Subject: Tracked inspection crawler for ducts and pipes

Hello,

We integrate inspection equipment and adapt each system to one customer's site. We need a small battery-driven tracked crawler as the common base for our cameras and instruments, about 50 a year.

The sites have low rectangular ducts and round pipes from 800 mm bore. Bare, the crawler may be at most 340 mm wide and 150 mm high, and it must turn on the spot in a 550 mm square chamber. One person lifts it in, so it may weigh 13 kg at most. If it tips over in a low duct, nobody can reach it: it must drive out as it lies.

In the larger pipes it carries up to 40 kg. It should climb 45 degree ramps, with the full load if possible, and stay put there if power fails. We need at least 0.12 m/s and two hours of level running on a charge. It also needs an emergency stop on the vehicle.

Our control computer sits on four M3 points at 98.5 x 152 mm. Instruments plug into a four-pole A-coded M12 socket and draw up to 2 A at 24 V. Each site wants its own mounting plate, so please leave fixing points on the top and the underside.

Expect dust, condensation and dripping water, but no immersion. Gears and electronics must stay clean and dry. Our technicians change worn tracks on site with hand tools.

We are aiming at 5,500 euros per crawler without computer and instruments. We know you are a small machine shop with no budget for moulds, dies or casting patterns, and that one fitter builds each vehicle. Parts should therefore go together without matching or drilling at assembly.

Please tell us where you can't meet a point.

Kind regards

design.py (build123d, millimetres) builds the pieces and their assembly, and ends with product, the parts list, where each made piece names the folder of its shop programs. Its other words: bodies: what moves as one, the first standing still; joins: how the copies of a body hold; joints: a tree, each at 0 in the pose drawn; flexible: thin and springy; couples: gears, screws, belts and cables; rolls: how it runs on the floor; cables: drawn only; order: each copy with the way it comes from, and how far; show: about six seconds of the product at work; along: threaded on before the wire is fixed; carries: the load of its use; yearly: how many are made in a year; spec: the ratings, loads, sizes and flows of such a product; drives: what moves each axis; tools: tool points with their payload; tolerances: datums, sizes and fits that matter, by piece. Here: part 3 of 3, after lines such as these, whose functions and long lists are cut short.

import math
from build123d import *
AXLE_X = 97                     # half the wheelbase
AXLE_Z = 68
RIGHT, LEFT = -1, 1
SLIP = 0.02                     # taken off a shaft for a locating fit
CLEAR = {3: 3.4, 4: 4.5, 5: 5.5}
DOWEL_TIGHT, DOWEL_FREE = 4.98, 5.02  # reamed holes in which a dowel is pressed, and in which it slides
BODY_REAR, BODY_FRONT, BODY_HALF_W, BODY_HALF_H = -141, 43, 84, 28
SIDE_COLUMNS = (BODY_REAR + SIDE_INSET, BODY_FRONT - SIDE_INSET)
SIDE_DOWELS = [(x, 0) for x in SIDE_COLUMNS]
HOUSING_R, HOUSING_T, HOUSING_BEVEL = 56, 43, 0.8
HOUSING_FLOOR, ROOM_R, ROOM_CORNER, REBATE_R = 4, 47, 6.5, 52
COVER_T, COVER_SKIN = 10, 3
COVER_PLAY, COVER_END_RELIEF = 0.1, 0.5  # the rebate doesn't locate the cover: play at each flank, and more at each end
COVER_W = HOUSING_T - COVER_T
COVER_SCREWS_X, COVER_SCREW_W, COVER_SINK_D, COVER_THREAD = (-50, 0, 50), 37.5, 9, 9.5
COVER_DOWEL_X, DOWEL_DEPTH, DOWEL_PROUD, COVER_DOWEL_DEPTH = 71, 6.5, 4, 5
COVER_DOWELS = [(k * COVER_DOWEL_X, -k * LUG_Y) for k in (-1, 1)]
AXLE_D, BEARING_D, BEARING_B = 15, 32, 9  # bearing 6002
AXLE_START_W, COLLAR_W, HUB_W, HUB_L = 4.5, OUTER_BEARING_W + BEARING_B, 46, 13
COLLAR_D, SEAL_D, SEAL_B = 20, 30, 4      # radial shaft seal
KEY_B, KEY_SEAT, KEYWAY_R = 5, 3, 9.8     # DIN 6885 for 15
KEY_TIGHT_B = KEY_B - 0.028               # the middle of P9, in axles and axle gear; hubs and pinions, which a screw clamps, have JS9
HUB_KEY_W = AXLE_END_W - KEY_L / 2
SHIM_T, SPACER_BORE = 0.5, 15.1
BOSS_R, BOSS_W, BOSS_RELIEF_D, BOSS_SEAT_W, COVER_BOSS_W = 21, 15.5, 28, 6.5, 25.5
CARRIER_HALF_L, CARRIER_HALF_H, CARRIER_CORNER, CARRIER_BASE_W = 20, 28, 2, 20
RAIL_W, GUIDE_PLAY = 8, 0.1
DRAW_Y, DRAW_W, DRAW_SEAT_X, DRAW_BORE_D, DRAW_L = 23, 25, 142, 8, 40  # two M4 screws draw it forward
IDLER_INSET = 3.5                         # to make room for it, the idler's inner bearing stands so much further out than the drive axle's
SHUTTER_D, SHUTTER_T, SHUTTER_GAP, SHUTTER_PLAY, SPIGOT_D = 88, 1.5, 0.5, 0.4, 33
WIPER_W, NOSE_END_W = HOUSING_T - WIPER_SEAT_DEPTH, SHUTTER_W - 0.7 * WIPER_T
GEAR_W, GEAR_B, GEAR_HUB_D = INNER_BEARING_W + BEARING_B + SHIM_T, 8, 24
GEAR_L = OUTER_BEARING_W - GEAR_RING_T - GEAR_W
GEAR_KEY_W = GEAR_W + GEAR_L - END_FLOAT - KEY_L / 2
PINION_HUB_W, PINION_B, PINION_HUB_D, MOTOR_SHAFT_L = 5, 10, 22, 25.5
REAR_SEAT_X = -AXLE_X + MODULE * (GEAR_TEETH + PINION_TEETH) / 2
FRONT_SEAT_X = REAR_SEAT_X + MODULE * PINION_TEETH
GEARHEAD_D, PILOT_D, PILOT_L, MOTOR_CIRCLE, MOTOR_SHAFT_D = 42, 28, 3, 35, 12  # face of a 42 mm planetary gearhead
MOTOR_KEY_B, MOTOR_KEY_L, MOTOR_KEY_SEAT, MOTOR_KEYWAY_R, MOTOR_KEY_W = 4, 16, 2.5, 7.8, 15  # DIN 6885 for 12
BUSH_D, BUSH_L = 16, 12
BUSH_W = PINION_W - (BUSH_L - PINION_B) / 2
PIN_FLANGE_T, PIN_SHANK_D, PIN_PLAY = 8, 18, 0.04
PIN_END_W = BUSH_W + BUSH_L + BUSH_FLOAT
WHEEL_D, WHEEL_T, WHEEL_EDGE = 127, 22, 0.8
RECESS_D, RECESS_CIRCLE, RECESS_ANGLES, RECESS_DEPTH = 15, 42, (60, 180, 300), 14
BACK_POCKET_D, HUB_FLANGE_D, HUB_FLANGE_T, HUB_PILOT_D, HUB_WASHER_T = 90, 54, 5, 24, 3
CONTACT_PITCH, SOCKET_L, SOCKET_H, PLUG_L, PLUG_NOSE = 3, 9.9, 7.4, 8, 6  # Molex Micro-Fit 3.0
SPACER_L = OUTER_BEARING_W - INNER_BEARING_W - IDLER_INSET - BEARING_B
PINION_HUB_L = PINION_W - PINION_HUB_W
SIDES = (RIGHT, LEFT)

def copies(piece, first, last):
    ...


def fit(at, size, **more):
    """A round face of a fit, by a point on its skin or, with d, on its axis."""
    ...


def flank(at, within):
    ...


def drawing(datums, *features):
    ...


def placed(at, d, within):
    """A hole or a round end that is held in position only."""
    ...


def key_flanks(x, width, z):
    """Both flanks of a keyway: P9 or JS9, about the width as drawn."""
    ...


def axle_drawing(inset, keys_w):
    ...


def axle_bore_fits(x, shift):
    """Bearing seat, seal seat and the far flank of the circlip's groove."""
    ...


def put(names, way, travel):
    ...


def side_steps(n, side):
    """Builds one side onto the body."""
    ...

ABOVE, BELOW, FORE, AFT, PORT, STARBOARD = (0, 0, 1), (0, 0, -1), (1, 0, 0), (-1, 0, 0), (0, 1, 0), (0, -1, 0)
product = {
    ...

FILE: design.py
    "order": [
        {"put": ["Body-1"]}, *side_steps(1, RIGHT), *side_steps(2, LEFT),
        # The ports are screwed in with loose leads, whose crimped contacts then go into the port plug
        put(["Charge connector-1", "Payload connector-1", "Vent-1"], FORE, 15), put(["Charge cap-1", "Payload cap-1"], FORE, 10),
        put("Battery-1", ABOVE, 60),
        {"group": "clamp", "steps": [{"put": ["Battery clamp-1"]}, put(copies("Board standoff", 1, 4), BELOW, 20), put(copies("Battery pad", 1, 2), BELOW, 15),
                                     put(copies("Thermal pad", 1, 2), ABOVE, 10)]},
        put("@clamp", ABOVE, 45), put(copies("Clamp screw, thread lock", 1, 4), ABOVE, 35),
        {"group": "board", "steps": [{"put": ["Main board-1"]}, put(["Battery socket-1", "Deck socket-1", "Port socket-1", *copies("Motor socket", 1, 2)], ABOVE, 10)]},
        put("@board", ABOVE, 30), put(copies("Board screw, thread lock", 1, 4), ABOVE, 30),
        {"put": ["Battery plug-1", "Deck plug-1", "Port plug-1", *copies("Motor plug", 1, 2)], "path": [[PLUG_NOSE + 0.5, 0, 0], [0, 0, 30]]},
        put("Deck gasket-1", ABOVE, 10),
        {"group": "deck", "steps": [
            {"put": ["Deck-1"]}, put(copies("Computer post", 1, 4), BELOW, 15),
            put("Stop button seal-1", ABOVE, 5), put(["Stop button-1", "Stop button cap-1"], ABOVE, 20), put("Stop button nut-1", BELOW, 20),
            put("Main switch seal-1", BELOW, 5), put("Main switch-1", BELOW, 20), put("Main switch nut-1", ABOVE, 20),
            put(copies("Fitting seal", 1, 3), ABOVE, 5), put(["Red lamp holder-1", "Red lamp-1"], ABOVE, 15), put(["Green lamp holder-1", "Green lamp-1"], ABOVE, 15),
            # The antenna's plug passes washer, deck and nut ahead of its bulkhead
            put("Antenna bulkhead-1", ABOVE, 15), put(copies("Fitting nut", 1, 3), BELOW, 20), put("Antenna-1", ABOVE, 5)]},
        put("@deck", ABOVE, 50), put(copies("Deck screw, thread lock", 1, 6), ABOVE, 15),
    ],
    # Any cover fits any housing: in each, dowel holes and flanks are cut in one set-up with the bearing seat, and held to it.
    # The drive axle's bearings line up within 0.065 at the worst, or 10 minutes of arc.
    # At these tolerances an axle's circlip keeps 0.03 of play at the least, and a bore's 0.1.
    "tolerances": {
        "Side housing": drawing(
            [(0, ROOM_R + 1, COVER_W), (-AXLE_X, 0, BOSS_W - 2)], fit((-AXLE_X, 0, BOSS_W - 2), "H7", d=BEARING_D),
            *[fit((x, 0, HOUSING_FLOOR / 2), "H7", d=PILOT_D, position=0.04) for x in (REAR_SEAT_X, FRONT_SEAT_X)],
            *[fit((x, y, COVER_W - DOWEL_DEPTH / 2), "H7", d=DOWEL_TIGHT, position=0.03) for x, y in COVER_DOWELS],
            *[placed((k * (AXLE_X + REBATE_R), 0, COVER_SCREW_W), 2 * REBATE_R, 0.2) for k in (-1, 1)], flank((0, HOUSING_R - 1, HOUSING_T), 0.1), flank((AXLE_X, 0, HOUSING_FLOOR), 0.05),
            *[placed((x, k * (REBATE_R + 1), COVER_SCREW_W), CLEAR[4], 0.1) for x in COVER_SCREWS_X for k in (-1, 1)],
            fit((*SIDE_DOWELS[0], HOUSING_FLOOR / 2), "H7", d=DOWEL_FREE, position=0.04),
            *[flank((0, k * REBATE_R, COVER_SCREW_W + 4), 0.02) for k in (-1, 1)],
            *[flank((AXLE_X, k * (CARRIER_HALF_H + GUIDE_PLAY / 2), RAIL_W - 2), 0.025) for k in (-1, 1)]),
        "Housing cover": drawing(
            [(0, ROOM_R + 1, 0), (BEARING_D / 2 - AXLE_X, 0, COLLAR_W - BEARING_B / 2 - COVER_W)], *axle_bore_fits(-AXLE_X, COVER_W),
            *[fit((x, y, DOWEL_PROUD / 2), "H7", d=DOWEL_FREE, position=0.03) for x, y in COVER_DOWELS],
            *[placed((k * (AXLE_X - COVER_END_RELIEF + REBATE_R - COVER_PLAY), 0, COVER_T / 2), 2 * (REBATE_R - COVER_PLAY), 0.2) for k in (-1, 1)], flank((0, 0, COVER_T), 0.1),
            *[placed((x, k * ROOM_R, COVER_SCREW_W - COVER_W), 4, 0.1) for x in COVER_SCREWS_X for k in (-1, 1)],
            *[flank((0, k * (REBATE_R - COVER_PLAY), COVER_T - 1), 0.02) for k in (-1, 1)]),
        "Idler carrier": drawing(
            [(0, DRAW_Y, HOUSING_FLOOR), (0, 0, CARRIER_BASE_W)], *axle_bore_fits(0, 0), *[flank((0, k * CARRIER_HALF_H, RAIL_W), 0.02) for k in (-1, 1)],
            flank((SPIGOT_D / 2 + 1, 0, NOSE_END_W), 0.05)),
        "Body": drawing([(0, 0, -BODY_HALF_H)], *[fit((x, s * (BODY_HALF_W - 3), 0), "H7", d=DOWEL_TIGHT, position=0.04) for s in SIDES for x in SIDE_COLUMNS]),
        "Axle": axle_drawing(0, (GEAR_KEY_W, HUB_KEY_W)),
        "Idler axle": axle_drawing(IDLER_INSET, (HUB_KEY_W,)),
        "Bearing spacer": drawing([((SPACER_BORE + COLLAR_D) / 4, 0, 0)], flank(((SPACER_BORE + COLLAR_D) / 4, 0, SPACER_L), 0.05)),
        "Axle gear": drawing([(-COLLAR_D / 2, 0, 0)], fit((0, 0, GEAR_B / 2), "H7", d=AXLE_D), flank((-COLLAR_D / 2, 0, GEAR_L), 0.05),
                             *key_flanks(KEYWAY_R - 1, KEY_TIGHT_B, GEAR_L / 2)),
        "Pinion": drawing([(-PINION_HUB_D / 2, 0, PINION_B)], fit((0, 0, 0), "H7", d=MOTOR_SHAFT_D), flank((1 - PINION_HUB_D / 2, 0, -PINION_HUB_L), 0.05),
                          *key_flanks(MOTOR_KEYWAY_R - 1, MOTOR_KEY_B, 0)),
        "Transfer gear": drawing([(BUSH_D, 0, 0)], fit((0, 0, PINION_B / 2), "H7", d=BUSH_D)),
        "Transfer pin": drawing([(MOTOR_CIRCLE / 2, 0, 0)], fit(((PILOT_D - SLIP) / 2, 0, PILOT_L / 2), "js7"), fit(((MOTOR_SHAFT_D - PIN_PLAY) / 2, 0, GEAR_KEY_W), "js7"),
                                flank((PIN_SHANK_D / 2 - 1, 0, BUSH_W), 0.05), flank((MOTOR_SHAFT_D / 3, 0, PIN_END_W), 0.05)),
        "Hub": drawing([(RECESS_CIRCLE / 2, 0, HUB_FLANGE_T)], fit((0, 0, HUB_L / 2), "H7", d=AXLE_D), fit((-(HUB_PILOT_D - SLIP) / 2, 0, HUB_L - 3), "js7"),
                       *key_flanks(KEYWAY_R - 1, KEY_B, HUB_L / 2)),
        "Wheel": drawing([(RECESS_CIRCLE / 2, 0, HUB_FLANGE_T)], fit((0, 0, HUB_L - 3), "H7", d=HUB_PILOT_D)),
    },
    "show": [
        {"move": {"roll": 300}, "seconds": 2.2, "steady": True},
        {"move": {"roll": 330}, "seconds": 0.8},
        {"move": {"roll": 0}, "seconds": 3},
    ],
    "spec": {"size": [2 * (AXLE_X + AXLE_Z), 2 * (BODY_HALF_W + HUB_W + WHEEL_T), 2 * AXLE_Z], "grams": 10000, "volts": 24, "watts": 90, "run_hours": 2},
}
